**Hand-over after the visit to a schools supplier**

The customer packs lesson sets for primary schools and coding clubs. It wants a cardboard two-wheeled beginner robot that children from about seven build and then program wirelessly from a tablet. First orders point to 2,000 a year.

**What it must do**
- Drive on desks and thin mats at 0.25 m/s or more.
- Notice a wall 0.5 m ahead, and tell whether the light is brighter on its left or right.
- Show short messages and take finger input without the tablet.
- Run two hours on a charge and recharge overnight, within 12 hours.
- Survive a child holding both wheels still.

**What it must fit**
- The storage tray gives each robot 150 mm across the wheels, 120 mm front to back and 130 mm in height.
- Under 200 g, because the sets go by post.
- Schools have USB chargers with Micro-B plugs, bodies up to 10.6 x 8.5 mm.
- The electronics must come out by hand and serve the customer's other sets. Those use three-wire leads with JR-type plugs at 2.54 mm pitch: five sensors and five outputs.

**Who builds it and where**
- Children assemble it in a 90-minute lesson with one cross-head screwdriver. A teacher may do any gluing beforehand.
- Dry classrooms, 10 to 35 °C.
- Toy standards EN 71-1 and EN 62115 apply.

**Money**
- The customer resells at a school price, so the complete kit should cost us no more than €45, with tooling under €12,000.

**Our means**
- We are a small electronics-kit maker with benches for soldering and assembly, printers and a laser cutter. Outside suppliers cover machining, sheet metal, castings, mouldings, packaging, circuit boards and catalogue parts.

---

## What a classroom does to a 200 g robot

Driving is the light case. At the 200 g limit the robot weighs 1.96 N. If a sliding rear foot carries 38% of that with a friction of 0.3, the drag is 0.22 N. On a 29 mm wheel radius that is 0.22 × 0.029 / 2 = 0.0032 N m a wheel.

The heavy case is a child holding the wheels. Motor, card and supply must all take a full stall. The other loads come from hands: plugs, lid and controller.

## Two wheels and something at the back

| Question | Chosen | Alternative | Why it loses |
|---|---|---|---|
| Drive | Two 9 g continuous-rotation servos | Two geared hobby motors of about 30 g | They add about 42 g to a 160 g robot, which breaks the limit, and need a driver |
| Third contact | Stick-on nylon glide, 5 mm high | Ball castor | More parts, and screws in a single layer of card |
| Energy | One 18650 cell, 8.1 Wh | Three AAA rechargeables, about 2.9 Wh | 2.9 Wh / 2.8 W gives one hour |
| Body | One folded carton | Slotted flat panels | More pieces and loose joints for a seven-year-old |

The servo turns at 110 rpm, or 11.5 rad/s. A 44 mm wheel would just reach 0.25 m/s, but its radius is 22 mm and the axle sits 19 mm above the carton's underside. That leaves 3 mm, less than the height of the glide. A 58 mm wheel leaves 10 mm under the body at the axle and gives 11.5 × 0.029 = 0.33 m/s unloaded.

The glide is lower than that 10 mm, so the body leans back by 5.1°. I accept the lean; the distance sensor then looks slightly upwards.

The 51 g battery lies across the rear, its middle 48.5 mm behind the axle. Over the axle it would leave little weight on the glide. I estimate the centre of mass 21 mm behind the axle and 41 mm high, so the tail lifts at 9.81 × 21 / 41 = 5 m/s². Card wheels should slip first on a hard desk. On a mat the program must spread a full reversal over 0.2 s: 0.66 / 0.2 = 3.3 m/s².

## A carton sized by what sits inside

The carton is 95 x 76 x 84 mm.

- **Width:** the servos' inner ends lie 27.6 mm from the middle. The controller's 44 mm cover passes between them with at least 5.6 mm a side.
- **Depth:** the controller's plugs reach 16.9 mm in from the front face, and the battery starts at 48.7 mm. The 32 mm between them is for leads and fingers.
- **Height:** the 50 mm controller spans 30.5 to 80.5 mm, above the charging plug's path and below the lid.

The lid hinges on the front wall and tucks in at the rear, where a thumb notch exposes a finger hole in its tongue. The floor carries the battery, so a hooked strip of the rear wall locks its tongue.

## Holding a servo in 1.5 mm card

Each gear head passes through a side wall, with the ears inside. At stall the two screws, 27.8 mm apart, see 0.13 / 0.0278 = 4.7 N each, sideways against the edges of their notches. They also clamp the servo to the wall, where a 4.4 mm head alone would press on less than 10 mm² of card. A 1.5 mm PET yoke outside the wall spreads each screw over about 70 mm².

Each wheel is two 3 mm card discs on the servo's own two-armed horn. Two screws at 13 mm radius carry 0.13 / 0.026 = 5 N each. That is 5 / (2 × 6) = 0.4 N/mm² on the card.

| Per wheel | Needed | Available |
|---|---|---|
| Driving torque | 0.0032 N m | 0.043 N m lasting |
| Card at each wheel screw, wheel held | 5 N | about 10 N, an estimate to be tested |

The servo's plain output collar is the only wheel bearing. The wheel's middle overhangs the collar's end by 7 mm, at about 0.6 N.

## A controller that leaves the robot

The board carries a 0.96 inch screen, a lamp and three touch pads on its front, and the ports on its back. It needs an enclosure that holds in card yet lets go by hand. Screws would need a tool at every removal, so the cover has six sprung wings that catch behind the wall on 6 × 7.2 × 1.2 = 52 mm².

Ten upright three-pin ports stand in two keyed guides. The plugs lie inside the carton and each fits one way only. Every port has the same order of signal, 5 V and ground. Under the USB socket, a flap of the front wall folds in for the charging plug.

An ultrasonic module plugs into the controller's top edge and looks forward from above the lid. Two light-sensor boards sit on plugs glued into slanted slots in the front wall. They tilt 37° to opposite sides, so they see different light.

## Supply with both wheels held

Two stalled servos take 2 × 0.6 = 1.2 A from a 5 V converter that gives 1.3 A. The cell then supplies an estimated 2.3 A, up to 2.55 A near the end of the charge. The resettable fuse holds 2.6 A, the battery socket carries 3 A and the cell 4 A. Such fuses hold less when warm, so this one's rating at 35 °C must be checked, and a larger one chosen if it falls under 2.55 A. The cell is bought in a closed case with its own protection, which suits the toy standard.

The supply is meant to keep up a stall, but the motors can't: 0.13 / 0.043 is three times their lasting torque, and the fuse can't be counted on to open. So a cut-off is needed, which isn't in the model yet: the controller measures the current into the 5 V ports, and after 1 s over 0.5 A a transistor cuts that line for 10 s. The second adds up across stops and reversals, and only driving at full speed under 0.5 A clears it; otherwise a program of short moves would hide a hold. One held wheel takes 0.6 A. Driving takes less than 2.4 / 5 = 0.48 A, as the controller itself uses at least an estimated 0.4 W of the 2.8 W. That is close to the limit, so the current must be measured on desk and mat before the limit is set.

A wheel held at half speed would stay under the limit, so this robot's program must know only stop and full speed, with the short ramp between them. Heat goes with the square of the torque: 1 s in 11 counts as 0.13 × √(1 / 11) = 0.039 N m, under the lasting 0.043 N m. A heating test must prove this before release, and the 10 s must grow if the 9% in hand is too little. The limit is a setting, so the customer's other sets can still use the full 1.3 A.

## Tools that 2,000 kits can pay for

| Piece | Material | Process | What it asks of the shape |
|---|---|---|---|
| Box | Card, 1.5 mm E flute | Steel-rule die, creased, folded | One flat blank; round creases |
| Wheel discs | Card, 3 mm B flute | Steel-rule die | Flat outline, no thin webs |
| Servo plates | PET, 1.5 mm | Steel-rule die | Same |
| Controller cover | ABS | Injection moulding | Draft, even walls, no slides |
| Controller and light boards | FR4 | Etched, populated, soldered | Flat outline, parts placed by machine |

The cost aim settles the cover. At an assumed €3 each, printing 2,000 covers costs €6,000 a year, about what I allow for a simple mould. A mould with slides would eat the tooling budget, so core blades rise through openings at the wings' free ends and form the catches' undersides. Servos, sensor module, battery, screws, glide and connectors are catalogue parts.

## From flat card to first drive

1. Fold the carton, with its seam glued, and lock the floor.
2. The teacher glues the two sensor plugs into their slots.
3. Put in the servos from inside, then plates and screws from outside.
4. Stick on the glide and the battery's hook-and-loop pad, then press on the battery.
5. Draw the leads out through the front window, plug them into the controller and push it in.
6. Fit horns and wheels, plug in the sensors and close the lid.

Two servo leads, two sensor leads and the battery lead stay inside the carton. None crosses a turning joint. For service the lid opens to 88°, and further once the ultrasonic module is unplugged.

## Against the brief

| Target | Verdict |
|---|---|
| 150 x 120 x 130 mm | Met: 132 x 108 x 113 mm over screw heads and sensors |
| Under 200 g | Met on estimate: 160 g, to be weighed |
| 0.25 m/s | Met on a level desk by calculation: 0.32 m/s; mats to be tested |
| Two hours | Met by calculation: 8.1 Wh / 2.8 W = 2.9 h |
| Charge within 12 h | Met by calculation: 2.2 Ah / 0.28 A = 7.9 h, about 9 h with the taper |
| Wall at 0.5 m, light left or right | To be tested |
| Messages and finger input | Met: screen, three touch pads, two buttons |
| Five sensors, five outputs, JR plugs | Met; they share one 1.3 A supply |
| Micro-B plug body | Met: 14.8 mm opening for 10.6 mm |
| Held wheels | Missed as drawn: 0.13 N m against 0.043 N m lasting. The cut-off must be added; by calculation it brings a lasting hold down to 0.039 N m. Then to be tested, heat and servo gears above all |
| Electronics out by hand | To be tested: the six catches must be pressed in through the open lid |
| 90-minute build, one screwdriver | To be tested; ten screws |
| EN 71-1, EN 62115 | To be tested |
| 10 to 35 °C | To be tested at 35 °C: charging stops when the cell passes 44 °C, only 9 °C above the room |
| Programming from a tablet | To be tested: ESP32 with a 2.4 GHz antenna under the cover's roof |
| €45, €12,000 tooling | Not costed: parts, labour and tools must be priced before release; served by flat dies, a mould without slides and catalogue drives |

Weak spots I accept:

- With both wheels held, only 0.1 A is left for the other ports, and the fuse margin is thin at the end of a charge. The choice of fuse isn't settled until its warm rating is known.
- The light boards stand about 9 mm ahead of the wheels and touch a wall first.
- The two buttons lie 4 mm under the ultrasonic cans and need a fingernail.
- There is no stop button, only the slide switch on the controller's edge.
- With the cut-off added, the wheels and light sensors are off for 10 s after a hold, and the robot has no slow speed.
- As the robot drives, only 0.5 - 0.48 = 0.02 A is sure for its spare ports; more can trip the cut-off unless the limit is raised, which weakens the guard against held wheels.

design.py (build123d, millimetres) builds the pieces and their assembly, and ends with product, the parts list, where each made piece names the folder of its shop programs. Its other words: bodies: what moves as one, the first standing still; joins: how the copies of a body hold; joints: a tree, each at 0 in the pose drawn; after: joints that move first; rolls: how it runs on the floor; cables: drawn only; order: each copy with the way it comes from, and how far; show: about six seconds of the product at work; along: threaded on before the wire is fixed; in_place: wound, tied or threaded where it sits; limbs: a latch, tab or flap that bends as part of its piece; yearly: how many are made in a year; spec: the ratings, loads, sizes and flows of such a product; drives: what moves each axis. Part 1 of 2:

FILE: design.py
"""A folded cardboard robot on two servo wheels, with the Tokymaker controller in its front wall."""
import math

from build123d import *


# The carton. Its frame: x across, y back from the front wall, z up from the underside.
BOX_W, BOX_D, BOX_H = 95, 76, 84
CARD = 1.5
FOLD_IN = CARD  # inside radius of a crease
FOLD = FOLD_IN + CARD
LAP = 0.1  # between two layers
UNDER = CARD + LAP  # from an outer face to the layer beneath it
CUT = 0.3  # knife cut between neighbouring flaps
LID_W = BOX_W - 2 * (FOLD + CUT)  # lid and floor lie between the creases of the side walls
TONGUE, TONGUE_R = 18, 8  # tuck-in tongues of lid and floor; the rear wall must bend them 1.8 mm before they come out
DUST, DUST_TAPER = 20, 5  # dust flaps under the lid and over the floor
SEAM, SEAM_Z = 14, TONGUE + 1  # glue flap at the left rear corner, between the tongues
THUMB_W, THUMB_H, THUMB_R = 22, 14, 3  # notch in the top of the rear wall
PULL_W, PULL_H, PULL_Z = 16, 8, 9  # behind it a fingertip hooks into the lid's tongue, so far under the lid's face
LOCK_W, LOCK_H, LOCK_L, LOCK_R = 20, 20, 5.5, 2  # the floor is shut once: a strip of the rear wall hooks into its tongue
LOCK_Z, LOCK_SWING = 5, 0.7  # the hook lies so far over the underside, and sinks so much as it is pulled out
LOCK_SLOT = 3.5  # takes the hook's round crease too; a sharp crease needs the card's thickness and 0.3
CTL_Z = 55.5  # height of the controller's middle
WINDOW, WINDOW_R = 44, 2  # takes the controller's cover
SLIT = 0.8  # the slits let the wall give; wider than a knife cut
SLIT_X, SLIT_Z = 31, 74
USB_X = -7
TAB_W = 14  # the flap under the USB socket folds in for a Micro-B plug of 10.6 x 8.5; its slits run on to the floor's crease
SCREW_HOLE = 2.2  # for the 2 mm screws of the wheels

# Wheels
AXLE_Y, AXLE_Z = 11, 19
WHEEL_D, DISC, DISCS = 58, 3, 2
NOTCHES, NOTCH_W, NOTCH_DEEP = 16, 4, 1.3
WHEEL_BORE = 4.2  # pilots on the head of the horn screw
HORN_R = 13  # radius of the wheel screws
HORN_ANGLES = {-1: 13, 1: 46}  # forward of the carton's upright, right and left

# Third contact: the body leans back on a glide
GLIDE_D, GLIDE_H, GLIDE_Y = 12, 5, 68
GLIDE_R = (GLIDE_D**2 / 4 + GLIDE_H**2) / (2 * GLIDE_H)
GLIDE_BACK, GLIDE_DOWN = GLIDE_Y - AXLE_Y, AXLE_Z + GLIDE_H - GLIDE_R  # from the axle to the middle of its dome
LEAN = math.degrees(math.asin((WHEEL_D / 2 - GLIDE_R) / math.hypot(GLIDE_BACK, GLIDE_DOWN)) - math.atan2(GLIDE_DOWN, GLIDE_BACK))

# 9 g micro servo
SERVO_L, SERVO_W = 22.8, 12.2
SERVO_UP, SERVO_DOWN = 6.8, 15.9
SERVO_AX = 6.1  # from the output to the nearer end
SERVO_MID = SERVO_L / 2 - SERVO_AX
SERVO_WINDOW = (SERVO_W + 0.5, SERVO_L + 0.5)
EARS, EAR_T, EAR_PITCH, EAR_HOLE = 32.3, 2.5, 27.8, 2
COLLAR_D, COLLAR_H, GEAR_CAP_D = 11.6, 4, 5.6
SPLINE_D, SPLINE_TEETH, SPLINE_H, SPLINE_DEEP = 4.8, 21, 3, 0.25  # micro servo spline, 21 teeth
OUTPUT_IN = 3.5  # length of the output inside the collar
SPLINE_TOP = SERVO_UP + COLLAR_H + SPLINE_H
LEAD_Z = 4 - SERVO_DOWN
HORN_HUB_D, HORN_TIP_D, HORN_REACH, HORN_T, HORN_WEB = 7.2, 4.4, 16, 1.5, 1.2
HORN_TOP = SPLINE_TOP + HORN_WEB
HORN_SCREW_DEEP, HORN_PILOT = 4, 1.5
SCREW, SCREW_PITCH, HEAD_D, HEAD_H, SCREW_END = 2, 0.4, 4, 1.6, 0.25  # M2 pan head, ISO 7045
HORN_SCREW_L, WHEEL_SCREW_L = 4, 8
FORMING_PITCH = 0.9  # the wheel screws form their thread in the horn: 1.5 mm of it strips at about 150 N, the card gives at 10 N
EAR_SCREW, EAR_SCREW_L, EAR_SCREW_PITCH, EAR_HEAD_D, EAR_NOTCH = 2.5, 6, 1.1, 4.4, 2.7  # they form their thread in the servo's ears
PLATE_RIM, PLATE_BACK, PLATE_T, PLATE_R = 4, 10, 1.5, 3.5  # behind the wheel a clear yoke spreads their load on the wall

# Controller. Its frame: z = 0 is the show face, the parts stand behind it, +x is the robot's right.
CTL, CTL_CORNER, CTL_R, PCB = 50, 6, 2, 1.6
STAND_OFF = 3.4  # from the back of the board to the carton
PITCH, PIN, PIN_HOLE = 2.54, 0.64, 1  # 0.1 inch headers
GRIP = 0.04  # a plug's contacts close so much on their pins
PORTS, PORT_PITCH, PORT_X = 5, 8, 16.5  # inputs at +x, outputs at -x; upright, so that the plugs lie inside the carton
PORT_YS = [(PORTS // 2 - k) * PORT_PITCH for k in range(PORTS)]
PORT_LIFT, PORT_OUT = 1.2, 6  # under and over the header's two bars
PORT_H = PORT_LIFT + 2 * PITCH
PORT_FOOT = PITCH  # surface mount, to both sides in turn: no joint shows on the face
SOCKET_L, SOCKET_DEEP, SOCKET_TAIL = 8.5, 6.5, 3  # ultrasonic port
SCREEN_W, SCREEN_H, SCREEN_T, SCREEN_Y = 26.7, 19.3, 1.4, 5.3  # 0.96 inch OLED panel
SCREEN_TAPE = 0.4
VIEW_W, VIEW_H, VIEW_Y, VIEW_T = 22, 12.6, 7, 0.15
TAIL_W, TAIL_LOOP = 22, 2.2
LAMP, LAMP_T, LAMP_LENS, LAMP_Y = 5, 1.6, 4, 18.6  # 5050 RGB LED
TOUCH_D, TOUCH_PITCH, TOUCH_Y = 5.5, 11.2, -21
TOOL_HOLE, TOOL_AT = 1.5, (6.8, -7.8)
BUTTON_X, BUTTON_Y = 12, 23.4  # A and B, pressed from above with a fingernail, under the ultrasonic cans
BUTTON_W, BUTTON_L, BUTTON_H, PLUNGER_W, PLUNGER_OUT = 3, 2.5, 1.2, 1.7, 0.7  # side-push tactile switch
SWITCH_X, USB_Y = -22.6, -22.3  # the switch lies in the middle of the left edge, the USB socket at the lower edge
SWITCH_PEG, SWITCH_PEG_PITCH, SWITCH_PEG_Y = 0.9, 3, -0.33
SWITCH_W, SWITCH_BACK, SWITCH_FRONT, SWITCH_H, SWITCH_THROW, SLIDER_W, SLIDER_OUT = 6.7, 1, 1.6, 1.4, 1.5, 1.3, 2.5  # slide switch
RADIO_Y, RADIO_SOCKET = 2.4, (-5.9, -3.9, 3.2)  # the radio module and its U.FL socket
ANTENNA_W, ANTENNA_L, ANTENNA_T, ANTENNA_Y, COAX = 8, 18, 0.2, 9.5, 1.1  # stuck under the cover's roof
POWER_Y, POWER_PITCH = -15.7, 2  # three-way battery socket with a latch, surface mount
POWER_W, POWER_D, POWER_H, POWER_WALL, POWER_FLOOR, POWER_PIN, POWER_TAIL = 10, 6.8, 8.3, 1, 2, 0.5, 1.2
POWER_TOP, POWER_GRIP, POWER_LATCH_W, POWER_LATCH_T = 12.5, 1.2, 3, 1.2  # its plug

COVER, COVER_H, COVER_R, WALL, DRAFT, RIB_DRAFT = WINDOW, 15, 2.5, 1.2, 3, 0.5
INSIDE_R, ROOF_R = WALL / 2, 1.5  # where its walls meet, inside and outside
STEP_H, STEP_X, STEP_Y, STEP_R, STEP_RIM_R = 6.2, 13.2, -3, 2.5, 0.9  # the roof steps down round the battery socket, for finger and thumb
SHROUD_Z, SHROUD_T, SHROUD_PLAY, SHROUD_LEAD = 9.5, 1, 0.15, 0.5  # guides the plugs and bears their side loads; its outer wall leaves the wings room
WINGS, WING_PITCH, WING_W, WING_T, WING_SLOT, WING_ROOM = 3, 11.5, 7.5, 1, 1.1, 2.6  # sprung catches in each side wall
BARB, BARB_W, BARB_H, BARB_LAND, BARB_RISE = 1.2, 7.2, 5, 0.4, 0.3  # 52 mm2 in all lie behind the card
BARB_Z = STAND_OFF + CARD + LAP
FOOT_REACH, FOOT_X = 24.6, 17  # ribs that bear on the carton; at the sides they stand between the wings
RIM_NOTCHES = [(0, 1, 10.8, 2.8), (-USB_X, -1, 9.6, 3.3)]  # x, side, width, height: ultrasonic port, USB socket

# Ultrasonic module. Its frame: z = 0 is the front of its board, the cans point to +z.
SONAR_W, SONAR_H, SONAR_T, SONAR_HOLE, SONAR_EDGE = 43, 19, 1.6, 1.8, 1.7
CAN_D, CAN_L, CAN_PITCH, CAN_BORE, CAN_DEEP, MESH_T = 15, 11.5, 25, 12, 2.5, 0.5
CONE_D, CONE_H = 7, 0.8  # the transducer's cone in the middle of each can
CRYSTAL_L, CRYSTAL_W, CRYSTAL_H, CRYSTAL_Y = 10, 3.8, 3.2, 6.8
SONAR_PIN_Z, SONAR_PIN_IN, SONAR_PIN_OUT = 0.7, 1.5, 6

# Light sensors. Their frame: z = 0 is the underside, the plug lies to -y.
EYE_W, EYE_L, EYE_T, EYE_R = 19, 18, 1.2, 1
EYE_HOLE, EYE_HOLE_X, EYE_HOLE_Y = 2.2, 6.9, -6.4
HEADER_BACK, HEADER_OUT, HEADER_TAIL = 1.5, 6, 2.2
EYE_ROW_Y = PITCH + HEADER_BACK - EYE_L / 2
LDR_D, LDR_FLAT, LDR_H, LDR_Y, LDR_PITCH, LDR_LEAD, LDR_HOLE = 5.1, 4.3, 2, 1.2, 3.4, 0.5, 0.8
PLUG_L, PLUG_DEEP, PLUG_WIRE, PLUG_BEVEL = 14, 6.5, 1.5, 0.8  # three-way JR servo housing for 0.1 inch headers; two bevelled edges key it
PLUG_X, PLUG_Z = 28.8, 37  # where a sensor's plug passes the front wall
PLUG_IN = 3.2  # length of the plug behind the middle of the wall
ROLL, SWING, DIP = 37, 11, 10  # the slot's slant; the plug's turn along and across it
SLOT_L, SLOT_W = 8.2, 2.9  # the plug turns so far and no further: then it bears on the slot's edges
BEAD_L, BEAD_W, BEAD_H, BEAD_R = 10.4, 9, 2, 3  # hot-melt glue round the plug, inside the wall

# Battery: an 18650 cell in a closed case, on a hook-and-loop pad against the rear of the floor
CELL_L, CELL_W, CELL_R, CELL_Y, CELL_LEAD_X = 74, 21.5, 5, 59.5, 28
PAD_L, PAD_W, PAD_T = 52, 18, 2
WIRE, CELL_WIRE = 1.1, 1.4

LOW = (Align.CENTER, Align.CENTER, Align.MIN)
HIGH = (Align.CENTER, Align.CENTER, Align.MAX)


def span(x0, x1, y0, y1):
    """A rectangle between its edges."""
    return Pos((x0 + x1) / 2, (y0 + y1) / 2) * Rectangle(abs(x1 - x0), abs(y1 - y0), mode=Mode.PRIVATE)


def creased(x0, x1, y0, y1):
    """The section of card folded round a rectangle."""
    with BuildSketch(mode=Mode.PRIVATE) as ring:
        with Locations(((x0 + x1) / 2, (y0 + y1) / 2)):
            RectangleRounded(x1 - x0, y1 - y0, FOLD)
            RectangleRounded(x1 - x0 - 2 * CARD, y1 - y0 - 2 * CARD, FOLD_IN, mode=Mode.SUBTRACT)
    return ring.sketch


def row(count, pitch=PITCH):
    """Places in a row, about its middle."""
    return [(k - (count - 1) / 2) * pitch for k in range(count)]


def servo_window():
    """Takes a servo's gear head. The screws lie in notches, as holes would leave webs of 1 mm."""
    with BuildSketch(mode=Mode.PRIVATE) as window:
        Rectangle(*SERVO_WINDOW)
        SlotCenterToCenter(EAR_PITCH, EAR_NOTCH, rotation=90)
    return window.sketch


def make_box():
    """One blank, folded to a tuck-end carton: lid and floor hang on the front wall and tuck in at the rear."""
    w, inner = BOX_W / 2, BOX_D - UNDER
    flap_end = inner - FOLD - CUT
    with BuildPart() as ends:  # lid and floor with their tongues
        with BuildSketch(Plane.YZ):
            add(creased(0, inner, 0, BOX_H))
            add(span(BOX_D / 2, BOX_D, TONGUE, BOX_H - TONGUE), mode=Mode.SUBTRACT)
        extrude(amount=LID_W / 2, both=True)
        fillet(ends.edges().filter_by(Axis.Y).filter_by_position(Axis.Z, TONGUE - 1, BOX_H - TONGUE + 1), TONGUE_R)
    with BuildPart() as flaps:  # side walls with their dust flaps
        with BuildSketch(Plane.XZ):
            add(creased(-w, w, UNDER, BOX_H - UNDER))
        extrude(amount=-BOX_D)
        with BuildSketch():
            Polygon((w, FOLD + CUT), (w, flap_end), (w - FOLD, flap_end), (w - DUST, flap_end - DUST_TAPER), (w - DUST, FOLD + DUST_TAPER), (w - FOLD, FOLD + CUT), align=None)
            mirror(about=Plane.YZ)
        extrude(amount=BOX_H, mode=Mode.INTERSECT)
    with BuildPart() as lock:
        with BuildSketch(Plane.YZ):
            add(creased(0, BOX_D, LOCK_Z, BOX_H) & span(BOX_D - LOCK_L, BOX_D, 0, LOCK_Z + LOCK_H))
        extrude(amount=LOCK_W / 2, both=True)
        fillet(lock.edges().filter_by(Axis.Z).group_by(Axis.Y)[0], LOCK_R)
    with BuildPart() as box:
        with BuildSketch(Plane.XY.offset(UNDER)):  # four walls and the glue flap
            add(creased(-w, w, 0, BOX_D))
            add(span(w - FOLD, w, BOX_D / 2, BOX_D), mode=Mode.SUBTRACT)
            add(span(0, w - CARD, BOX_D - CARD, BOX_D))
            add(creased(-w, w, 0, inner) & span(w - SEAM, w, BOX_D / 2, BOX_D))
        extrude(amount=BOX_H - 2 * UNDER)
        for edge, way in ((0, 1), (BOX_H, -1)):  # room for the creases and tongues, below and above
            with BuildSketch(Plane.XY.offset(edge)):
                add(span(FOLD - w, w - FOLD, 0, CARD))
            extrude(amount=way * FOLD, mode=Mode.SUBTRACT)
            with BuildSketch(Plane.XY.offset(edge)):
                add(span(-w, CARD - w, FOLD, BOX_D - FOLD))
                add(span(w - CARD, w, FOLD, inner - FOLD))
            extrude(amount=way * (UNDER + FOLD), mode=Mode.SUBTRACT)
            with BuildSketch(Plane.XY.offset(edge)):
                add(span(w - SEAM, w, inner - FOLD, inner))
            extrude(amount=way * SEAM_Z, mode=Mode.SUBTRACT)
        add([ends.part, flaps.part])
        with BuildSketch(Plane.XZ.offset(-BOX_D)):  # rear wall: room for the floor's lock, and the thumb notch
            Rectangle(LOCK_W + 2 * SLIT, 2 * (LOCK_Z + LOCK_H))
            with Locations((0, BOX_H)):
                RectangleRounded(THUMB_W, 2 * THUMB_H, THUMB_R)
        extrude(amount=CARD, mode=Mode.SUBTRACT)
        with BuildSketch(Plane.XZ.offset(-inner)):  # tongues: the lock's slot and the finger hole
            with Locations((0, LOCK_Z - LOCK_SWING + LOCK_SLOT / 2)):
                Rectangle(LOCK_W + 2 * SLIT, LOCK_SLOT)
            with Locations((0, BOX_H - PULL_Z)):
                RectangleRounded(PULL_W, PULL_H, THUMB_R)
        extrude(amount=CARD, mode=Mode.SUBTRACT)
        add(lock.part)
        with BuildSketch(Plane.XZ):  # controller window, slits and plug slots
            with Locations((0, CTL_Z)):
                RectangleRounded(WINDOW, WINDOW, WINDOW_R)
            with Locations((0, SLIT_Z)):
                Rectangle(2 * SLIT_X, SLIT)
            for side in (-1, 1):
                with Locations((USB_X + side * TAB_W / 2, (FOLD + CTL_Z) / 2)):
                    Rectangle(SLIT, CTL_Z - FOLD)
                with Locations((side * PLUG_X, PLUG_Z)):
                    Rectangle(SLOT_L, SLOT_W, rotation=-side * ROLL)
        extrude(amount=-CARD, mode=Mode.SUBTRACT)
        with BuildSketch(Plane.YZ):
            with Locations((AXLE_Y, AXLE_Z + SERVO_MID)):
                add(servo_window())
        extrude(amount=w, both=True, mode=Mode.SUBTRACT)
    return box.part


def make_wheel_disc():
    with BuildPart() as disc:
        with BuildSketch():
            Circle(WHEEL_D / 2)
            with PolarLocations(WHEEL_D / 2 - NOTCH_DEEP, NOTCHES):
                Polygon((0, 0), (2 * NOTCH_DEEP, -NOTCH_W), (2 * NOTCH_DEEP, NOTCH_W), align=None, mode=Mode.SUBTRACT)
            Circle(WHEEL_BORE / 2, mode=Mode.SUBTRACT)
            with PolarLocations(HORN_R, 2):
                Circle(SCREW_HOLE / 2, mode=Mode.SUBTRACT)
        extrude(amount=DISC)
    return disc.part


def make_servo_plate():
    """Its back, at +x, passes behind the servo's gear head."""
    with BuildPart() as plate:
        with BuildSketch():
            with Locations(((PLATE_BACK - PLATE_RIM) / 2, 0)):
                RectangleRounded(PLATE_BACK + PLATE_RIM, EAR_PITCH + 2 * PLATE_RIM, PLATE_R)
            add(servo_window(), mode=Mode.SUBTRACT)
        extrude(amount=PLATE_T)
    return plate.part


def make_controller_board():
    with BuildPart() as board:
        with BuildSketch() as outline:
            Rectangle(CTL, CTL)
            chamfer(outline.vertices(), CTL_CORNER)
            fillet(outline.vertices(), CTL_R)
            with Locations((SWITCH_X + SWITCH_PEG_Y, 0)), GridLocations(0, SWITCH_PEG_PITCH, 1, 2):
                Circle(SWITCH_PEG / 2, mode=Mode.SUBTRACT)
            with Locations(TOOL_AT):
                Circle(TOOL_HOLE / 2, mode=Mode.SUBTRACT)
        extrude(amount=PCB)
    return board.part


def cover_side(z):
    """Where the cover's drafted outside lies at a height."""
    return COVER / 2 - z * math.tan(math.radians(DRAFT))


def cover_step(grow):
    """The room over the low part of the roof, open to the lower edge."""
    with BuildPart(mode=Mode.PRIVATE) as step:
        with BuildSketch(Plane.XY.offset(STEP_H - grow)):
            with Locations((0, STEP_Y - COVER / 2)):
                RectangleRounded(2 * (STEP_X + grow), COVER + 2 * grow, STEP_R + grow)
        extrude(amount=COVER_H, taper=-DRAFT)
        fillet(step.faces().sort_by(Axis.Z)[0].edges(), WALL / 2 + grow / 2)
    return step.part


def shroud_section():
    """The slot for a row of plugs. Ribs on its outer side enter between their bevels, so each goes in at one place and one way round."""
    half = PITCH / 2 + SHROUD_PLAY
    with BuildSketch(mode=Mode.PRIVATE) as slot:
        Rectangle(2 * half, (PORTS - 1) * PORT_PITCH + 3 * PITCH + 2 * SHROUD_PLAY)
        with Locations((half, 0)), GridLocations(0, PORT_PITCH, 1, PORTS + 1):
            Trapezoid(2.4 * PLUG_BEVEL, 0.9 * PLUG_BEVEL, 45, rotation=90, align=(Align.CENTER, Align.MIN), mode=Mode.SUBTRACT)
    return slot.sketch


def cover_hollow():
    """The room under the roof, round the step and the two shrouds. No two walls meet in a sharp corner."""
    half = PITCH / 2 + SHROUD_PLAY
    with BuildPart(mode=Mode.PRIVATE) as hollow:
        with BuildSketch():
            RectangleRounded(COVER - 2 * WALL, COVER - 2 * WALL, COVER_R - WALL)
        extrude(amount=COVER_H - WALL, taper=DRAFT)
        add(cover_step(WALL), mode=Mode.SUBTRACT)
        with BuildSketch(Plane.XY.offset(SHROUD_Z)):
            add(span(PORT_X - half - WALL, PORT_X + half + SHROUD_T, -COVER / 2, COVER / 2))
            mirror(about=Plane.YZ)
        extrude(amount=COVER_H, taper=-RIB_DRAFT, mode=Mode.SUBTRACT)
        upper = hollow.edges().filter_by_position(Axis.Z, SHROUD_Z + WALL, COVER_H)
        fillet(upper.filter_by_position(Axis.X, -PORT_X, PORT_X), INSIDE_R)  # between the shrouds
        upper = hollow.edges().filter_by_position(Axis.Z, SHROUD_Z + WALL, COVER_H)
        fillet(upper - upper.filter_by_position(Axis.X, -PORT_X, PORT_X), SHROUD_T / 2)  # in the channels behind the wings
        lower = hollow.edges().filter_by_position(Axis.Z, WALL, SHROUD_Z - INSIDE_R).filter_by_position(Axis.X, -PORT_X, PORT_X)
        fillet(lower.filter_by_position(Axis.Y, -COVER / 2, 2 * WALL - COVER / 2), INSIDE_R)  # where the step meets the lower wall
    return hollow.part


def cover_room():
    """The hollow of the cover, with the notches in its rim and the openings round its wings."""
    roof = COVER_H - WALL
    with BuildPart(mode=Mode.PRIVATE) as between:
        with BuildSketch():
            Rectangle(COVER - 2 * WING_T, COVER)
        extrude(amount=roof, taper=DRAFT)
        fillet(between.faces().sort_by(Axis.Z)[-1].edges().filter_by(Axis.Y), WING_T / 2)
    with BuildPart(mode=Mode.PRIVATE) as wings:
        with BuildSketch(Plane.XY.offset(roof)):
            with GridLocations(COVER, WING_PITCH, 2, WINGS):
                Rectangle(COVER / 2, WING_W)
        extrude(amount=BARB_Z - roof, taper=RIB_DRAFT)
        add(between.part, mode=Mode.SUBTRACT)
    with BuildPart(mode=Mode.PRIVATE) as room:
        add(cover_hollow())
        for x, side, width, height in RIM_NOTCHES:
            with BuildSketch():
                with Locations((x, side * (COVER - WALL) / 2)):
                    Rectangle(width, 3 * WALL)
            extrude(amount=height, taper=DRAFT)
        with BuildSketch():
            with GridLocations(COVER, WING_PITCH, 2, WINGS):
                Rectangle(2 * WING_ROOM, WING_W + 2 * WING_SLOT)
        extrude(amount=roof, taper=RIB_DRAFT)
        add(wings.part, mode=Mode.SUBTRACT)
    return room.part


def cover_outside():
    """The cover before it is hollowed: a drafted block with the step in its roof."""
    with BuildPart(mode=Mode.PRIVATE) as block:
        with BuildSketch():
            RectangleRounded(COVER, COVER, COVER_R)
        extrude(amount=COVER_H, taper=DRAFT)
        fillet(block.faces().sort_by(Axis.Z)[-1].edges(), ROOF_R)
        add(cover_step(0), mode=Mode.SUBTRACT)
        fillet(block.edges(Select.LAST).group_by(Axis.Z)[-1].filter_by_position(Axis.Y, 2 * ROOF_R - COVER / 2, 0), STEP_RIM_R)
    return block.part


def barb_section():
    """A ramp of 22 degrees leads in. The catching face rises a little, to clear the card as the wing swings out."""
    tip, top = WINDOW / 2 + BARB, BARB_Z + BARB_H
    with BuildSketch(mode=Mode.PRIVATE) as barb:
        Polygon((cover_side(BARB_Z) - WING_T / 2, BARB_Z), (WINDOW / 2, BARB_Z), (tip, BARB_Z + BARB_RISE), (tip - 0.02, BARB_Z + BARB_RISE + BARB_LAND),
                (cover_side(top), top), (cover_side(top) - WING_T / 2, top), align=None)
        mirror(about=Plane.YZ)
    return barb.sketch


def make_controller_cover():
    """Glued to the back of the board. Its ribs bear on the carton's outside, and six wings spring out behind the wall."""
    with BuildPart() as cover:
        add(cover_outside())
        with BuildSketch():
            with GridLocations(2 * FOOT_X, 0, 2, 1):
                Rectangle(WALL, 2 * FOOT_REACH)
            with GridLocations(0, WING_PITCH, 1, WINGS + 1):
                Rectangle(2 * FOOT_REACH, WALL)
        extrude(amount=STAND_OFF, taper=1)
        add(cover_room(), mode=Mode.SUBTRACT)
        with BuildSketch(*[Plane.XZ.offset(y) for y in row(WINGS, WING_PITCH)]):
            add(barb_section())
        extrude(amount=BARB_W / 2, both=True)
        with BuildSketch(Plane.XY.offset(SHROUD_Z)):
            with PolarLocations(PORT_X, 2):
                add(shroud_section())
        extrude(amount=COVER_H - SHROUD_Z, taper=-RIB_DRAFT, mode=Mode.SUBTRACT)
        with BuildSketch(Plane.XY.offset(COVER_H - SHROUD_LEAD)):  # lead-in
            with PolarLocations(PORT_X, 2):
                Rectangle(PITCH + 3 * SHROUD_PLAY, (PORTS - 1) * PORT_PITCH + 3 * PITCH + 3 * SHROUD_PLAY)
        extrude(amount=SHROUD_LEAD, taper=-30, mode=Mode.SUBTRACT)
        with BuildSketch(Plane.XY.offset(STEP_H - WALL)):  # the battery socket stands through the step
            with Locations((0, POWER_Y)):
                RectangleRounded(POWER_W + POWER_WALL, POWER_D + POWER_WALL, POWER_WALL / 2)
        extrude(amount=WALL, taper=-DRAFT, mode=Mode.SUBTRACT)
    return cover.part


def make_light_board():
    with BuildPart() as board:
        with BuildSketch():
            RectangleRounded(EYE_W, EYE_L, EYE_R)
            with Locations((0, EYE_HOLE_Y)), GridLocations(2 * EYE_HOLE_X, 0, 2, 1):
                Circle(EYE_HOLE / 2, mode=Mode.SUBTRACT)
            with Locations(*[(x, EYE_ROW_Y) for x in row(3)]):
                Circle(PIN_HOLE / 2, mode=Mode.SUBTRACT)
            with Locations((0, LDR_Y)), GridLocations(LDR_PITCH, 0, 2, 1):
                Circle(LDR_HOLE / 2, mode=Mode.SUBTRACT)
        extrude(amount=EYE_T)
    return board.part


# Bought parts


def make_servo_case():
    with BuildPart() as case:
        with Locations((-SERVO_MID, 0, -SERVO_DOWN)):
            Box(SERVO_L, SERVO_W, SERVO_UP + SERVO_DOWN, align=LOW)
        fillet(case.edges().filter_by(Axis.Z), 0.6)
        for z in (-1, 4.5 - SERVO_DOWN + 1):  # seams between top, middle and bottom case
            with BuildSketch(Plane.XY.offset(z)):
                with Locations((-SERVO_MID, 0)):
                    Rectangle(SERVO_L + 1, SERVO_W + 1)
                    Rectangle(SERVO_L - 0.5, SERVO_W - 0.5, mode=Mode.SUBTRACT)
            extrude(amount=0.25, mode=Mode.SUBTRACT)
        with BuildSketch():
            with Locations((-SERVO_MID, 0)):
                RectangleRounded(EARS, SERVO_W, 1)
                with GridLocations(EAR_PITCH, 0, 2, 1):
                    Circle(EAR_HOLE / 2, mode=Mode.SUBTRACT)
        extrude(amount=EAR_T)
        with BuildSketch(Plane.XY.offset(SERVO_UP)):
            Circle(COLLAR_D / 2)
            with Locations((-COLLAR_D / 2 - 0.8, 0)):
                Circle(GEAR_CAP_D / 2)
        extrude(amount=COLLAR_H)
        with Locations((0, 0, SERVO_UP + COLLAR_H)):
            Cylinder(SPLINE_D / 2 + 0.05, OUTPUT_IN, align=HIGH, mode=Mode.SUBTRACT)
        with Locations((SERVO_AX, 0, LEAD_Z)):  # where the lead comes out
            Box(3, 3 * WIRE + 0.6, WIRE + 0.6, mode=Mode.SUBTRACT)
    return case.part


def spline(play):
    """The section of the servo's spline."""
    with BuildSketch(mode=Mode.PRIVATE) as teeth:
        radii = (SPLINE_D / 2 + play, SPLINE_D / 2 - SPLINE_DEEP + play)
        Polygon(*[Vector(radii[k % 2], 0).rotate(Axis.Z, k * 180 / SPLINE_TEETH) for k in range(2 * SPLINE_TEETH)], align=None)
    return teeth.sketch


def make_servo_output():
    with BuildPart() as output:
        with Locations((0, 0, SPLINE_TOP - SPLINE_H)):
            Cylinder(SPLINE_D / 2, OUTPUT_IN, align=HIGH)
        with BuildSketch(Plane.XY.offset(SPLINE_TOP - SPLINE_H)):
            add(spline(0))
        extrude(amount=SPLINE_H)
        with Locations((0, 0, SPLINE_TOP)):
            Cylinder(SCREW / 2, HORN_SCREW_DEEP, align=HIGH, mode=Mode.SUBTRACT)
    return output.part


def make_servo_horn():
    """z = 0 is the face that carries the wheel."""
    tip = HORN_REACH - HORN_TIP_D / 2
    with BuildPart() as horn:
        Cylinder(HORN_HUB_D / 2, HORN_WEB + SPLINE_H - 0.5, align=HIGH)
        with BuildSketch():
            Polygon((-tip, -HORN_TIP_D / 2), (0, -3), (tip, -HORN_TIP_D / 2), (tip, HORN_TIP_D / 2), (0, 3), (-tip, HORN_TIP_D / 2), align=None)
            with PolarLocations(tip, 2):
                Circle(HORN_TIP_D / 2)
            with PolarLocations(HORN_R, 2):
                Circle(HORN_PILOT / 2, mode=Mode.SUBTRACT)
            for radius in (6, 8, 10):  # spare holes
                with PolarLocations(radius, 2):
                    Circle(0.5, mode=Mode.SUBTRACT)
        extrude(amount=-HORN_T)
        with BuildSketch(Plane.XY.offset(-HORN_WEB)):
            add(spline(0.02))
        extrude(amount=-SPLINE_H, mode=Mode.SUBTRACT)
        Hole(SCREW_HOLE / 2)
    return horn.part


def pan_screw(length, d=SCREW, head=HEAD_D):
    """A pan head screw with a cross recess and a flat end; its shank points to -z."""
    with BuildPart() as screw:
        with BuildSketch(Plane.XZ):
            with BuildLine():
                Polyline((head / 2, HEAD_H / 2), (head / 2, 0), (d / 2, 0), (d / 2, SCREW_END - length), (d / 2 - SCREW_END, -length),
                         (0, -length), (0, HEAD_H), (head / 4, HEAD_H))
                RadiusArc((head / 4, HEAD_H), (head / 2, HEAD_H / 2), head / 3)
            make_face()
        revolve(axis=Axis.Z)
        with BuildSketch(Plane.XY.offset(HEAD_H)):
            Rectangle(SCREW, SCREW / 4)
            Rectangle(SCREW / 4, SCREW)
        extrude(amount=-0.6 * HEAD_H, mode=Mode.SUBTRACT)
    return screw.part


def make_horn_screw():
    return pan_screw(HORN_SCREW_L)


def make_wheel_screw():
    return pan_screw(WHEEL_SCREW_L)


def make_servo_screw():
    return pan_screw(EAR_SCREW_L, EAR_SCREW, EAR_HEAD_D)


def make_screen_glass():
    """The panel on its pad of tape; its tail folds under it. z = 0 lies on the board."""
    foot = -SCREEN_H / 2
    with BuildPart() as glass:
        Box(SCREEN_W - 2, SCREEN_H, SCREEN_TAPE, align=LOW)
        with Locations((0, 0, SCREEN_TAPE)):
            Box(SCREEN_W, SCREEN_H, SCREEN_T, align=LOW)
        with BuildSketch(Plane.YZ):
            add(span(foot - TAIL_LOOP, foot, 0, SCREEN_TAPE + SCREEN_T - 0.4))
            fillet(vertices().group_by(Axis.X)[0], 0.6)
        extrude(amount=TAIL_W / 2, both=True)
    return glass.part


def make_screen_polariser():
    with BuildPart() as film:
        with Locations((0, VIEW_Y - SCREEN_Y, SCREEN_TAPE + SCREEN_T)):
            Box(VIEW_W, VIEW_H, VIEW_T, align=LOW)
    return film.part


def make_lamp():
    with BuildPart() as lamp:
        Box(LAMP, LAMP, LAMP_T, align=LOW)
        with Locations((0, 0, LAMP_T)):
            Cylinder(LAMP_LENS / 2, 0.2, align=HIGH, mode=Mode.SUBTRACT)
    return lamp.part


def make_button():
    with BuildPart() as button:
        Box(BUTTON_W, BUTTON_L, BUTTON_H, align=LOW)
        Box(BUTTON_W + 1, PLUNGER_W - 0.3, 0.2, align=LOW)  # terminals
    return button.part


def make_button_plunger():
    with BuildPart() as plunger:
        with BuildSketch(Plane.XY.offset(0.2)) as plan:
            add(span(-PLUNGER_W / 2, PLUNGER_W / 2, BUTTON_L / 2, BUTTON_L / 2 + PLUNGER_OUT))
            chamfer(plan.vertices().group_by(Axis.Y)[-1], 0.3)
        extrude(amount=BUTTON_H - 0.4)
    return plunger.part


def make_power_switch():
    with BuildPart() as switch:
        with BuildSketch():
            add(span(-SWITCH_W / 2, SWITCH_W / 2, -SWITCH_FRONT, SWITCH_BACK))
        extrude(amount=SWITCH_H)
        with Locations(*[(k * SWITCH_THROW / 2, SWITCH_BACK) for k in (-3, 1, 3)]):  # terminals
            Box(0.4, 2 * SWITCH_BACK, 0.15, align=LOW)
        with Locations((0, SWITCH_PEG_Y)), GridLocations(SWITCH_PEG_PITCH, 0, 2, 1):
            Cylinder(SWITCH_PEG / 2 - 0.075, 0.5, align=HIGH)
    return switch.part


def make_power_slider():
    """Stands at on."""
    with BuildPart() as slider:
        with Locations((-SWITCH_THROW / 2, -SWITCH_FRONT - SLIDER_OUT / 2, SWITCH_H / 2)):
            Box(SLIDER_W, SLIDER_OUT, SWITCH_H - 0.4)
        chamfer(slider.edges().filter_by(Axis.Z).group_by(Axis.Y)[0], 0.2)
    return slider.part


def make_port_pins():
    """The outer two pins have their feet to +x, the middle one to -x."""
    with BuildPart() as pins:
        for y, side in zip(row(3), (1, -1, 1)):
            with BuildSketch(Plane.XZ.offset(y)):
                add(span(-PIN / 2, PIN / 2, 0, PORT_H + PORT_OUT))
                add(span(0, side * PORT_FOOT, 0, PIN))
            extrude(amount=PIN / 2, both=True)
    return pins.part


def make_port_bar():
    with BuildPart() as bar:
        with Locations((0, 0, PORT_LIFT)):
            Box(PITCH, 3 * PITCH, PORT_H - PORT_LIFT, align=LOW)
        with GridLocations(0, PITCH, 1, 3):
            Box(PIN - GRIP, PIN - GRIP, PORT_H, align=LOW, mode=Mode.SUBTRACT)
    return bar.part


def make_light_header_pins():
    """They rise from the board and point to +x."""
    with BuildPart() as pins:
        for y in row(3):
            with BuildSketch(Plane.XZ.offset(y)):
                add(span(-PIN / 2, PIN / 2, -HEADER_TAIL, (PITCH + PIN) / 2))
                add(span(0, HEADER_BACK + PITCH + HEADER_OUT, (PITCH - PIN) / 2, (PITCH + PIN) / 2))
            extrude(amount=PIN / 2, both=True)
    return pins.part


def make_light_header_bar():
    with BuildPart() as bar:
        with Locations((HEADER_BACK + PITCH / 2, 0)):
            Box(PITCH, 3 * PITCH, PITCH, align=LOW)
        add(make_light_header_pins(), mode=Mode.SUBTRACT)
    return bar.part


def plug_section():
    with BuildSketch(mode=Mode.PRIVATE) as section:
        Rectangle(3 * PITCH, PITCH)
        chamfer(section.vertices().group_by(Axis.Y)[0], PLUG_BEVEL)
    return section.sketch


def make_lead_plug():
    """Its mouth is at x = 0, and the wires leave at +x."""
    with BuildPart() as plug:
        with BuildSketch(Plane.YZ):
            add(plug_section())
        extrude(amount=PLUG_L)
        with BuildSketch(Plane.YZ):
            with GridLocations(PITCH, 0, 3, 1):
                Rectangle(PIN - GRIP, PIN - GRIP)
        extrude(amount=PLUG_DEEP, mode=Mode.SUBTRACT)
        with BuildSketch(Plane.YZ.offset(PLUG_L)):
            with GridLocations(PITCH, 0, 3, 1):
                Rectangle(PLUG_WIRE, PLUG_WIRE)
        extrude(amount=-2, mode=Mode.SUBTRACT)
        with Locations((PLUG_DEEP - 2, 0, PITCH / 2)), GridLocations(0, PITCH, 1, 3):  # latch windows
            Box(2.5, PLUG_WIRE, 0.5, align=HIGH, mode=Mode.SUBTRACT)
    return plug.part


def make_sonar_socket():
    """Lies on the board with its mouth at y = 0."""
    with BuildPart() as socket:
        with Locations((0, -SOCKET_L / 2)):
            Box(4 * PITCH, SOCKET_L, PITCH, align=LOW)
        with BuildSketch(Plane.XZ):
            with Locations((0, PITCH / 2)), GridLocations(PITCH, 0, 4, 1):
                Rectangle(PIN - GRIP, PIN - GRIP)
        extrude(amount=SOCKET_DEEP, mode=Mode.SUBTRACT)
        with Locations((0, -SOCKET_L - SOCKET_TAIL / 2)), GridLocations(PITCH, 0, 4, 1):
            Box(PIN, SOCKET_TAIL, 0.3, align=LOW)
    return socket.part


def make_battery_socket():
    with BuildPart() as socket:
        Box(POWER_W, POWER_D, POWER_H, align=LOW)
        with BuildSketch(Plane.XY.offset(POWER_FLOOR)):
            add(battery_plug_section())
        extrude(amount=POWER_H, mode=Mode.SUBTRACT)
        with GridLocations(POWER_PITCH, 0, 3, 1):
            Box(POWER_PIN, POWER_PIN, POWER_H - POWER_WALL, align=LOW)
            with Locations((0, POWER_D / 2)):  # terminals
                Box(POWER_PIN, 2 * POWER_TAIL, 0.3, align=LOW)
    return socket.part


def battery_plug_section():
    """The latch on one side keys it."""
    half = POWER_D / 2 - POWER_WALL
    with BuildSketch(mode=Mode.PRIVATE) as section:
        add(span(POWER_WALL - POWER_W / 2, POWER_W / 2 - POWER_WALL, POWER_LATCH_T - half, half))
        add(span(-POWER_LATCH_W / 2, POWER_LATCH_W / 2, -half, 0))
    return section.sketch


def make_battery_plug():
    with BuildPart() as plug:
        with BuildSketch(Plane.XY.offset(POWER_FLOOR)):
            add(battery_plug_section())
        extrude(amount=POWER_TOP - POWER_FLOOR)
        with Locations((0, POWER_LATCH_T / 2, POWER_TOP)):  # grip
            Box(POWER_W - POWER_WALL, POWER_D - POWER_WALL - POWER_LATCH_T, POWER_GRIP, align=HIGH)
        with GridLocations(POWER_PITCH, 0, 3, 1):
            Box(POWER_PIN - GRIP, POWER_PIN - GRIP, POWER_H, align=LOW, mode=Mode.SUBTRACT)
    return plug.part


def make_antenna():
    with BuildPart() as antenna:
        with BuildSketch():
            RectangleRounded(ANTENNA_W, ANTENNA_L, 1)
        extrude(amount=-ANTENNA_T)
        Box(2 * COAX, 3 * COAX, ANTENNA_T + COAX, align=HIGH)  # the lead's solder joint
    return antenna.part


def make_sonar_board():
    with BuildPart() as board:
        with BuildSketch():
            Rectangle(SONAR_W, SONAR_H)
            with GridLocations(SONAR_W - 2 * SONAR_EDGE, SONAR_H - 2 * SONAR_EDGE, 2, 2):
                Circle(SONAR_HOLE / 2, mode=Mode.SUBTRACT)
        extrude(amount=-SONAR_T)
    return board.part


def make_sonar_can():
    with BuildPart() as can:
        Cylinder(CAN_D / 2, CAN_L, align=LOW)
        fillet(can.edges().sort_by(Axis.Z)[-1], 0.5)
        with Locations((0, 0, CAN_L)):
            Cylinder(CAN_BORE / 2, CAN_DEEP, align=HIGH, mode=Mode.SUBTRACT)
    return can.part


def make_sonar_mesh():
    with BuildPart() as mesh:
        with Locations((0, 0, CAN_L - CAN_DEEP)):
            Cylinder(CAN_BORE / 2, MESH_T, align=LOW)
            Cone(CONE_D / 2 + CONE_H, CONE_D / 2, MESH_T + CONE_H, align=LOW)
    return mesh.part


def make_sonar_crystal():
    with BuildPart() as crystal:
        with BuildSketch():
            with Locations((0, CRYSTAL_Y)):
                SlotOverall(CRYSTAL_L, CRYSTAL_W)
        extrude(amount=CRYSTAL_H)
        fillet(crystal.faces().sort_by(Axis.Z)[-1].edges(), 0.5)
    return crystal.part


def make_sonar_chip():
    """Three SO-14 chips on the back drive, amplify and time the echo."""
    with BuildPart() as chip:
        with Locations((0, 0, -SONAR_T)):
            Box(3.9, 8.7, 1.5, align=HIGH)
            with GridLocations(0, PITCH / 2, 1, 7):
                Box(6, 0.4, 0.5, align=HIGH)
    return chip.part


def make_sonar_pins():
    foot = -SONAR_H / 2
    with BuildPart() as pins:
        for x in row(4):
            with BuildSketch(Plane.YZ.offset(x)):
                add(span(foot + SONAR_PIN_IN, foot + SONAR_PIN_IN + PIN, 0, SONAR_PIN_Z + PIN / 2))
                add(span(foot - PITCH - SONAR_PIN_OUT, foot + SONAR_PIN_IN, SONAR_PIN_Z - PIN / 2, SONAR_PIN_Z + PIN / 2))
            extrude(amount=PIN / 2, both=True)
    return pins.part


def make_sonar_bar():
    with BuildPart() as bar:
        with Locations((0, -(SONAR_H + PITCH) / 2, SONAR_PIN_Z)):
            Box(4 * PITCH, PITCH, PITCH)
        add(make_sonar_pins(), mode=Mode.SUBTRACT)
    return bar.part


def make_photoresistor():
    with BuildPart() as cell:
        with BuildSketch():
            Circle(LDR_D / 2)
            Rectangle(LDR_D, LDR_FLAT, mode=Mode.INTERSECT)
        extrude(amount=LDR_H)
        fillet(cell.faces().sort_by(Axis.Z)[-1].edges(), 0.4)
        with GridLocations(LDR_PITCH, 0, 2, 1):
            Cylinder(LDR_LEAD / 2, HEADER_TAIL, align=HIGH)
    return cell.part


def make_cell():
    with BuildPart() as cell:
        Box(CELL_L, CELL_W, CELL_W, align=LOW)
        fillet(cell.edges().filter_by(Axis.X), CELL_R)
        fillet(cell.faces().filter_by(Axis.X).edges(), 1.2)
        with BuildSketch(Plane.XY.offset(CELL_W / 2)):  # the welded seam of its case
            Rectangle(CELL_L + 1, CELL_W + 1)
            Rectangle(CELL_L - 0.5, CELL_W - 0.5, mode=Mode.SUBTRACT)
        extrude(amount=0.3, mode=Mode.SUBTRACT)
        with Locations((CELL_LEAD_X, 0, CELL_W)):  # where the lead comes out
            Box(3 * POWER_PITCH, POWER_PITCH, 2, align=HIGH, mode=Mode.SUBTRACT)
    return cell.part


def plug_in_slot(side):
    """A sensor's plug, seen from the middle of its slot: x along the slot, y into the carton."""
    return Rot(0, 0, 90 + side * SWING) * Rot(0, -DIP, 0) * Pos(PLUG_IN - PLUG_L, 0, 0)


def glue_bead(side):
    with BuildPart() as bead:
        with BuildSketch(Plane.XZ.offset(-CARD / 2)):
            RectangleRounded(BEAD_L, BEAD_W, BEAD_R)
        extrude(amount=-BEAD_H)
        fillet(bead.faces().sort_by(Axis.Y)[-1].edges(), 0.8 * BEAD_H)
        with BuildSketch(Plane(plug_in_slot(side) * Plane.YZ.location)):
            add(plug_section())
        extrude(amount=2 * PLUG_L, mode=Mode.SUBTRACT)
    return bead.part


def make_right_glue_bead():
    return glue_bead(-1)


def make_left_glue_bead():
    return glue_bead(1)


def make_cell_pad():
    with BuildPart() as pad:
        with BuildSketch():
            RectangleRounded(PAD_L, PAD_W, 2)
        extrude(amount=PAD_T)
    return pad.part


def make_glide():
    with BuildPart() as glide:
        with Locations((0, 0, GLIDE_R - GLIDE_H)):
            Sphere(GLIDE_R)
        split(bisect_by=Plane.XY, keep=Keep.BOTTOM)
    return glide.part

# Places. Side -1 is the robot's right, at -x; side 1 is its left.
SIDES = (-1, 1)
BODY = Pos(0, 0, WHEEL_D / 2) * Rot(-LEAN, 0, 0) * Pos(0, -AXLE_Y, -AXLE_Z)
CONTROLLER = BODY * Location(Plane((0, -STAND_OFF - PCB, CTL_Z), x_dir=(-1, 0, 0), z_dir=(0, 1, 0)))
BACK = CONTROLLER * Pos(0, 0, PCB)
FACE = CONTROLLER * Rot(0, 180, 0)
SONAR = BACK * Pos(0, CTL / 2 + PITCH + SONAR_H / 2, PITCH / 2 + SONAR_PIN_Z) * Rot(0, 180, 0)
INPUTS = [BACK * Pos(PORT_X, y) for y in PORT_YS]
OUTPUTS = [BACK * Pos(-PORT_X, y) * Rot(0, 0, 180) for y in PORT_YS]
PORT_PLUGS = [port * Pos(0, 0, PORT_H) * Rot(0, -90, 0) for port in (INPUTS[1], INPUTS[0], OUTPUTS[0], OUTPUTS[1])]
SWITCH = BACK * Pos(SWITCH_X, 0) * Rot(0, 0, -90)
POWER = BACK * Pos(0, POWER_Y)
ANTENNA = BACK * Pos(0, ANTENNA_Y, COVER_H - WALL)
CELL = BODY * Pos(0, CELL_Y, CARD + PAD_T)
SERVOS = {s: BODY * Location(Plane((s * (BOX_W / 2 - CARD - EAR_T), AXLE_Y, AXLE_Z), x_dir=(0, 0, -1), z_dir=(s, 0, 0))) for s in SIDES}
PLATES = {s: SERVOS[s] * Pos(-SERVO_MID, 0, EAR_T + CARD) * Rot(0, 0, s * 90) for s in SIDES}
EAR_HOLES = [SERVOS[s] * Pos(k * EAR_PITCH / 2 - SERVO_MID, 0) for s in SIDES for k in (-1, 1)]
WHEELS = {s: SERVOS[s] * Rot(0, 0, s * HORN_ANGLES[s]) for s in SIDES}
HORNS = {s: WHEELS[s] * Pos(0, 0, HORN_TOP) for s in SIDES}
SLOTS = {s: BODY * Pos(s * PLUG_X, CARD / 2, PLUG_Z) * Rot(0, s * ROLL, 0) for s in SIDES}
WALL_PLUGS = {s: SLOTS[s] * plug_in_slot(s) for s in SIDES}
EYES = {s: WALL_PLUGS[s] * Pos(-EYE_L / 2, 0, -PITCH / 2 - EYE_T) * Rot(0, 0, 90) for s in SIDES}
EYE_HEADERS = {s: EYES[s] * Pos(0, EYE_ROW_Y, EYE_T) * Rot(0, 0, -90) for s in SIDES}

if __name__ == "__main__":
    disc, case, output, horn = make_wheel_disc(), make_servo_case(), make_servo_output(), make_servo_horn()
    horn_screw, wheel_screw, servo_screw, plate = make_horn_screw(), make_wheel_screw(), make_servo_screw(), make_servo_plate()
    port_bar, port_pins, plug = make_port_bar(), make_port_pins(), make_lead_plug()
    button, plunger = make_button(), make_button_plunger()
    can, mesh, chip = make_sonar_can(), make_sonar_mesh(), make_sonar_chip()
    eye, ldr, eye_bar, eye_pins = make_light_board(), make_photoresistor(), make_light_header_bar(), make_light_header_pins()
    assembly = Compound(children=[
        BODY * make_box(),  # Box-1
        BODY * Pos(0, GLIDE_Y, 0) * make_glide(),  # Glide-1
        CELL * Pos(0, 0, -PAD_T) * make_cell_pad(),  # Cell pad-1
        CELL * make_cell(),  # Cell-1
        *[SERVOS[s] * case for s in SIDES],  # Servo case
        *[WHEELS[s] * output for s in SIDES],  # Servo output
        *[PLATES[s] * plate for s in SIDES],  # Servo plate
        *[ear * Pos(0, 0, EAR_T + CARD + PLATE_T) * servo_screw for ear in EAR_HOLES],  # Servo screw
        *[HORNS[s] * horn for s in SIDES],  # Servo horn
        *[HORNS[s] * horn_screw for s in SIDES],  # Horn screw
        *[HORNS[s] * Pos(0, 0, k * DISC) * disc for s in SIDES for k in range(DISCS)],  # Wheel disc
        *[HORNS[s] * Pos(k * HORN_R, 0, DISCS * DISC) * wheel_screw for s in SIDES for k in (-1, 1)],  # Wheel screw
        CONTROLLER * make_controller_board(),  # Controller board-1
        BACK * make_controller_cover(),  # Controller cover-1
        ANTENNA * make_antenna(),  # Antenna-1
        FACE * Pos(0, SCREEN_Y) * make_screen_glass(),  # Screen glass-1
        FACE * Pos(0, SCREEN_Y) * make_screen_polariser(),  # Screen polariser-1
        FACE * Pos(0, LAMP_Y) * make_lamp(),  # Lamp-1
        *[BACK * Pos(s * BUTTON_X, BUTTON_Y) * button for s in SIDES],  # Button
        *[BACK * Pos(s * BUTTON_X, BUTTON_Y) * plunger for s in SIDES],  # Button plunger
        SWITCH * make_power_switch(),  # Power switch-1
        SWITCH * make_power_slider(),  # Power slider-1
        *[port * port_bar for port in INPUTS + OUTPUTS],  # Port header bar
        *[port * port_pins for port in INPUTS + OUTPUTS],  # Port header pins
        BACK * Pos(0, CTL / 2) * make_sonar_socket(),  # Sonar socket-1
        POWER * make_battery_socket(),  # Battery socket-1
        POWER * make_battery_plug(),  # Battery plug-1
        *[place * plug for place in [*PORT_PLUGS, *WALL_PLUGS.values()]],  # Lead plug
        SLOTS[-1] * make_right_glue_bead(),  # Right glue bead-1
        SLOTS[1] * make_left_glue_bead(),  # Left glue bead-1
        SONAR * make_sonar_board(),  # Sonar board-1
        *[SONAR * Pos(s * CAN_PITCH / 2, 0) * can for s in SIDES],  # Sonar can
        *[SONAR * Pos(s * CAN_PITCH / 2, 0) * mesh for s in SIDES],  # Sonar mesh
        SONAR * make_sonar_crystal(),  # Sonar crystal-1
        *[SONAR * Pos(k * CAN_PITCH / 2, 2) * chip for k in (-1, 0, 1)],  # Sonar chip
        SONAR * make_sonar_bar(),  # Sonar header bar-1
        SONAR * make_sonar_pins(),  # Sonar header pins-1
        *[EYES[s] * eye for s in SIDES],  # Light sensor board
        *[EYES[s] * Pos(0, LDR_Y, EYE_T) * ldr for s in SIDES],  # Photoresistor
        *[EYE_HEADERS[s] * eye_bar for s in SIDES],  # Light header bar
        *[EYE_HEADERS[s] * eye_pins for s in SIDES],  # Light header pins
    ])


def point(place, x=0, y=0, z=0):
    return [round(v, 3) for v in (place * Pos(x, y, z)).position]


def way(place, x, y, z):
    return [round(v, 5) for v in (place * Pos(x, y, z)).position - place.position]


def copies(name, *numbers):
    return [f"{name}-{n}" for n in numbers]


def lead(colours, d, start, turns, end):
    """The wires of one lead, side by side. An end is (place, point, heading, step from wire to wire); a turn is (point, heading, across) in the carton."""
    stations = [start, *[(BODY, at, heading, Vector(across).normalized() * d * 1.1) for at, heading, across in turns], end]
    return [{"d": d, "finish": f"{colour} plastic",
             "through": [["body", point(place, *(Vector(at) + Vector(step) * (k - (len(colours) - 1) / 2))), way(place, *Vector(heading).normalized())] for place, at, heading, step in stations]}
            for k, colour in enumerate(colours)]


def at_plug(plug, heading):
    return plug, (PLUG_L - 1, 0, 0), (heading, 0, 0), (0, PITCH, 0)


def at_servo(side):
    return SERVOS[side], (SERVO_AX - 1, 0, LEAD_Z), (1, 0, 0), (0, -WIRE, 0)


SERVO_UNIT = "continuous-rotation micro servo 9 g, plastic gears, 4.8 V 0.6 A, 0.13 N m, 110 rpm"
SONAR_UNIT = "ultrasonic ranging module 40 kHz, 3.3 V 15 mA, 43 x 19"
SCREEN_UNIT = "OLED display panel 0.96 inch UG-2864HSWEG01, SSD1306, 3.3 V"
CELL_UNIT = "lithium-ion pack, one 18650 cell in a welded ABS case, 3.7 V, 2200 mAh, 4 A, with protection board, 10 k thermistor and 150 mm lead"
BUTTON_UNIT = "tactile push button B3U-3000P, side push, 12 V 50 mA"
SWITCH_UNIT = "slide switch SPDT, surface mount, side operated, lever 2.5, 6 V 0.3 A"
PORT_UNIT = "pin header 1x3, 2.54 mm pitch, straight, double bar, surface mount, 3 A"
HEADER_UNIT = "pin header 1x3, 2.54 mm pitch, angled, short tails"
GLUE = {"bought": "bead of hot-melt glue (EVA resin)", "material": "resin", "finish": "clear", "grams": 0.1}
SERVO_WIRES, SENSOR_WIRES = ("orange", "red", "brown"), ("yellow", "red", "black")
BEADS = ("Right glue bead-1", "Left glue bead-1")
PORT_NUMBERS = range(1, 2 * PORTS + 1)
SONAR_COPIES = ["Sonar board-1", *copies("Sonar can", 1, 2), *copies("Sonar mesh", 1, 2), "Sonar crystal-1", *copies("Sonar chip", 1, 2, 3), "Sonar header bar-1", "Sonar header pins-1"]
UP, FORWARD, REARWARD = way(BODY, 0, 0, 1), way(BODY, 0, -1, 0), way(BODY, 0, 1, 0)
OPEN = {"lid": 88}

product = {
    "name": "Cardboard two-wheeled robot",
    "yearly": 2000,
    "pieces": {
        "Box": {"folder": "box", "material": "card", "finish": "#c9946c card"},
        "Wheel disc": {"folder": "wheel_disc", "material": "card", "finish": "#b9805c card"},
        "Servo plate": {"folder": "servo_plate", "material": "PET", "finish": "clear"},
        "Controller board": {"folder": "controller_board", "material": "FR4", "finish": "black plastic"},
        "Controller cover": {"folder": "controller_cover", "material": "ABS", "finish": "white plastic"},
        "Light sensor board": {"folder": "light_board", "material": "FR4", "finish": "black plastic"},
        "Servo case": {"bought": SERVO_UNIT, "material": "PC", "finish": "#1f35b5 plastic", "grams": 8.3},
        "Servo output": {"bought": SERVO_UNIT, "material": "brass", "finish": "brass", "grams": 0.7,
                         "threads": [{"male": False, "d": SCREW, "pitch": SCREW_PITCH, "from": [0, 0, SPLINE_TOP], "to": [0, 0, SPLINE_TOP - HORN_SCREW_DEEP]}]},
        "Servo horn": {"bought": "two-armed horn for a 21-tooth micro spline", "material": "PA6", "finish": "white plastic", "grams": 0.4},
        "Horn screw": {"bought": "ISO7045 M2x4", "finish": "blackened steel"},
        "Wheel screw": {"bought": "thread-forming pan head screw for plastics 2 x 8, flat end", "material": "steel", "finish": "zinc steel", "grams": 0.27,
                        "threads": [{"male": True, "d": SCREW, "pitch": -FORMING_PITCH, "from": [0, 0, 0], "to": [0, 0, -WHEEL_SCREW_L]}]},
        "Servo screw": {"bought": "thread-forming pan head screw for plastics 2.5 x 6, flat end", "material": "steel", "finish": "blackened steel", "grams": 0.32,
                        "threads": [{"male": True, "d": EAR_SCREW, "pitch": -EAR_SCREW_PITCH, "from": [0, 0, 0], "to": [0, 0, -EAR_SCREW_L]}]},
        "Screen glass": {"bought": SCREEN_UNIT, "material": "glass", "finish": "#1b1b20 plastic", "grams": 1.7},
        "Screen polariser": {"bought": SCREEN_UNIT, "material": "PET", "finish": "#35305f plastic", "grams": 0.1},
        "Lamp": {"bought": "RGB LED 5050, six pins, 3 x 20 mA, 3 V", "material": "PA6", "finish": "white plastic", "grams": 0.1},
        "Button": {"bought": BUTTON_UNIT, "material": "stainless steel", "finish": "nickel", "grams": 0.02},
        "Button plunger": {"bought": BUTTON_UNIT, "material": "PA6", "finish": "black plastic", "grams": 0.002},
        "Power switch": {"bought": SWITCH_UNIT, "material": "stainless steel", "finish": "nickel", "grams": 0.07},
        "Power slider": {"bought": SWITCH_UNIT, "material": "PA6", "finish": "black plastic", "grams": 0.003},
        "Port header bar": {"bought": PORT_UNIT, "material": "PBT-GF30", "finish": "black plastic", "grams": 0.12},
        "Port header pins": {"bought": PORT_UNIT, "material": "brass", "finish": "gold", "grams": 0.16},
        "Sonar socket": {"bought": "pin socket 1x4, 2.54 mm pitch, angled, surface mount", "material": "PBT-GF30", "finish": "black plastic", "grams": 0.4},
        "Battery socket": {"bought": "Molex CLIK-Mate socket 502443-0370, 1x3, 2 mm pitch, upright, surface mount, 3 A", "material": "PA6", "finish": "white plastic", "grams": 0.5},
        "Battery plug": {"bought": "Molex CLIK-Mate plug 502439-0300 with crimp contacts, 3 A", "material": "PA6", "finish": "white plastic", "grams": 0.35},
        "Antenna": {"bought": "self-adhesive foil antenna 2.4 GHz, 18 x 8, with a 50 mm lead and U.FL plug", "material": "polyimide", "finish": "black plastic", "grams": 0.3},
        "Lead plug": {"bought": "crimp plug 1x3, 2.54 mm pitch, JR servo type, 3 A", "material": "PA6", "finish": "black plastic", "grams": 0.4},
        "Right glue bead": GLUE,
        "Left glue bead": GLUE,
        "Sonar board": {"bought": SONAR_UNIT, "material": "FR4", "finish": "#1457a8 plastic", "grams": 2.6},
        "Sonar can": {"bought": SONAR_UNIT, "material": "aluminium", "finish": "aluminium", "grams": 2.2},
        "Sonar mesh": {"bought": SONAR_UNIT, "material": "steel", "finish": "black paint", "grams": 0.1},
        "Sonar crystal": {"bought": SONAR_UNIT, "material": "steel", "finish": "nickel", "grams": 0.5},
        "Sonar chip": {"bought": SONAR_UNIT, "material": "epoxy", "finish": "black plastic", "grams": 0.15},
        "Sonar header bar": {"bought": SONAR_UNIT, "material": "PBT-GF30", "finish": "black plastic", "grams": 0.08},
        "Sonar header pins": {"bought": SONAR_UNIT, "material": "brass", "finish": "tin", "grams": 0.16},
        "Photoresistor": {"bought": "photoresistor GL5528, 5 mm", "material": "ceramic", "finish": "#d9a08c plastic", "grams": 0.2},
        "Light header bar": {"bought": HEADER_UNIT, "material": "PBT-GF30", "finish": "black plastic", "grams": 0.06},
        "Light header pins": {"bought": HEADER_UNIT, "material": "brass", "finish": "tin", "grams": 0.16},
        "Cell": {"bought": CELL_UNIT, "material": "ABS", "finish": "black plastic", "grams": 51},
        "Cell pad": {"bought": "self-adhesive hook-and-loop pad 52 x 18", "material": "fabric", "finish": "black fabric", "grams": 0.7},
        "Glide": {"bought": "self-adhesive nylon dome glide 12 x 5", "material": "PA6", "finish": "white plastic", "grams": 0.4},
    },
    "bodies": {
        "body": ["Box-1"],
        "right wheel": ["Servo output-1", "Servo horn-1", "Horn screw-1", *copies("Wheel disc", 1, 2), *copies("Wheel screw", 1, 2)],
        "left wheel": ["Servo output-2", "Servo horn-2", "Horn screw-2", *copies("Wheel disc", 3, 4), *copies("Wheel screw", 3, 4)],
    },
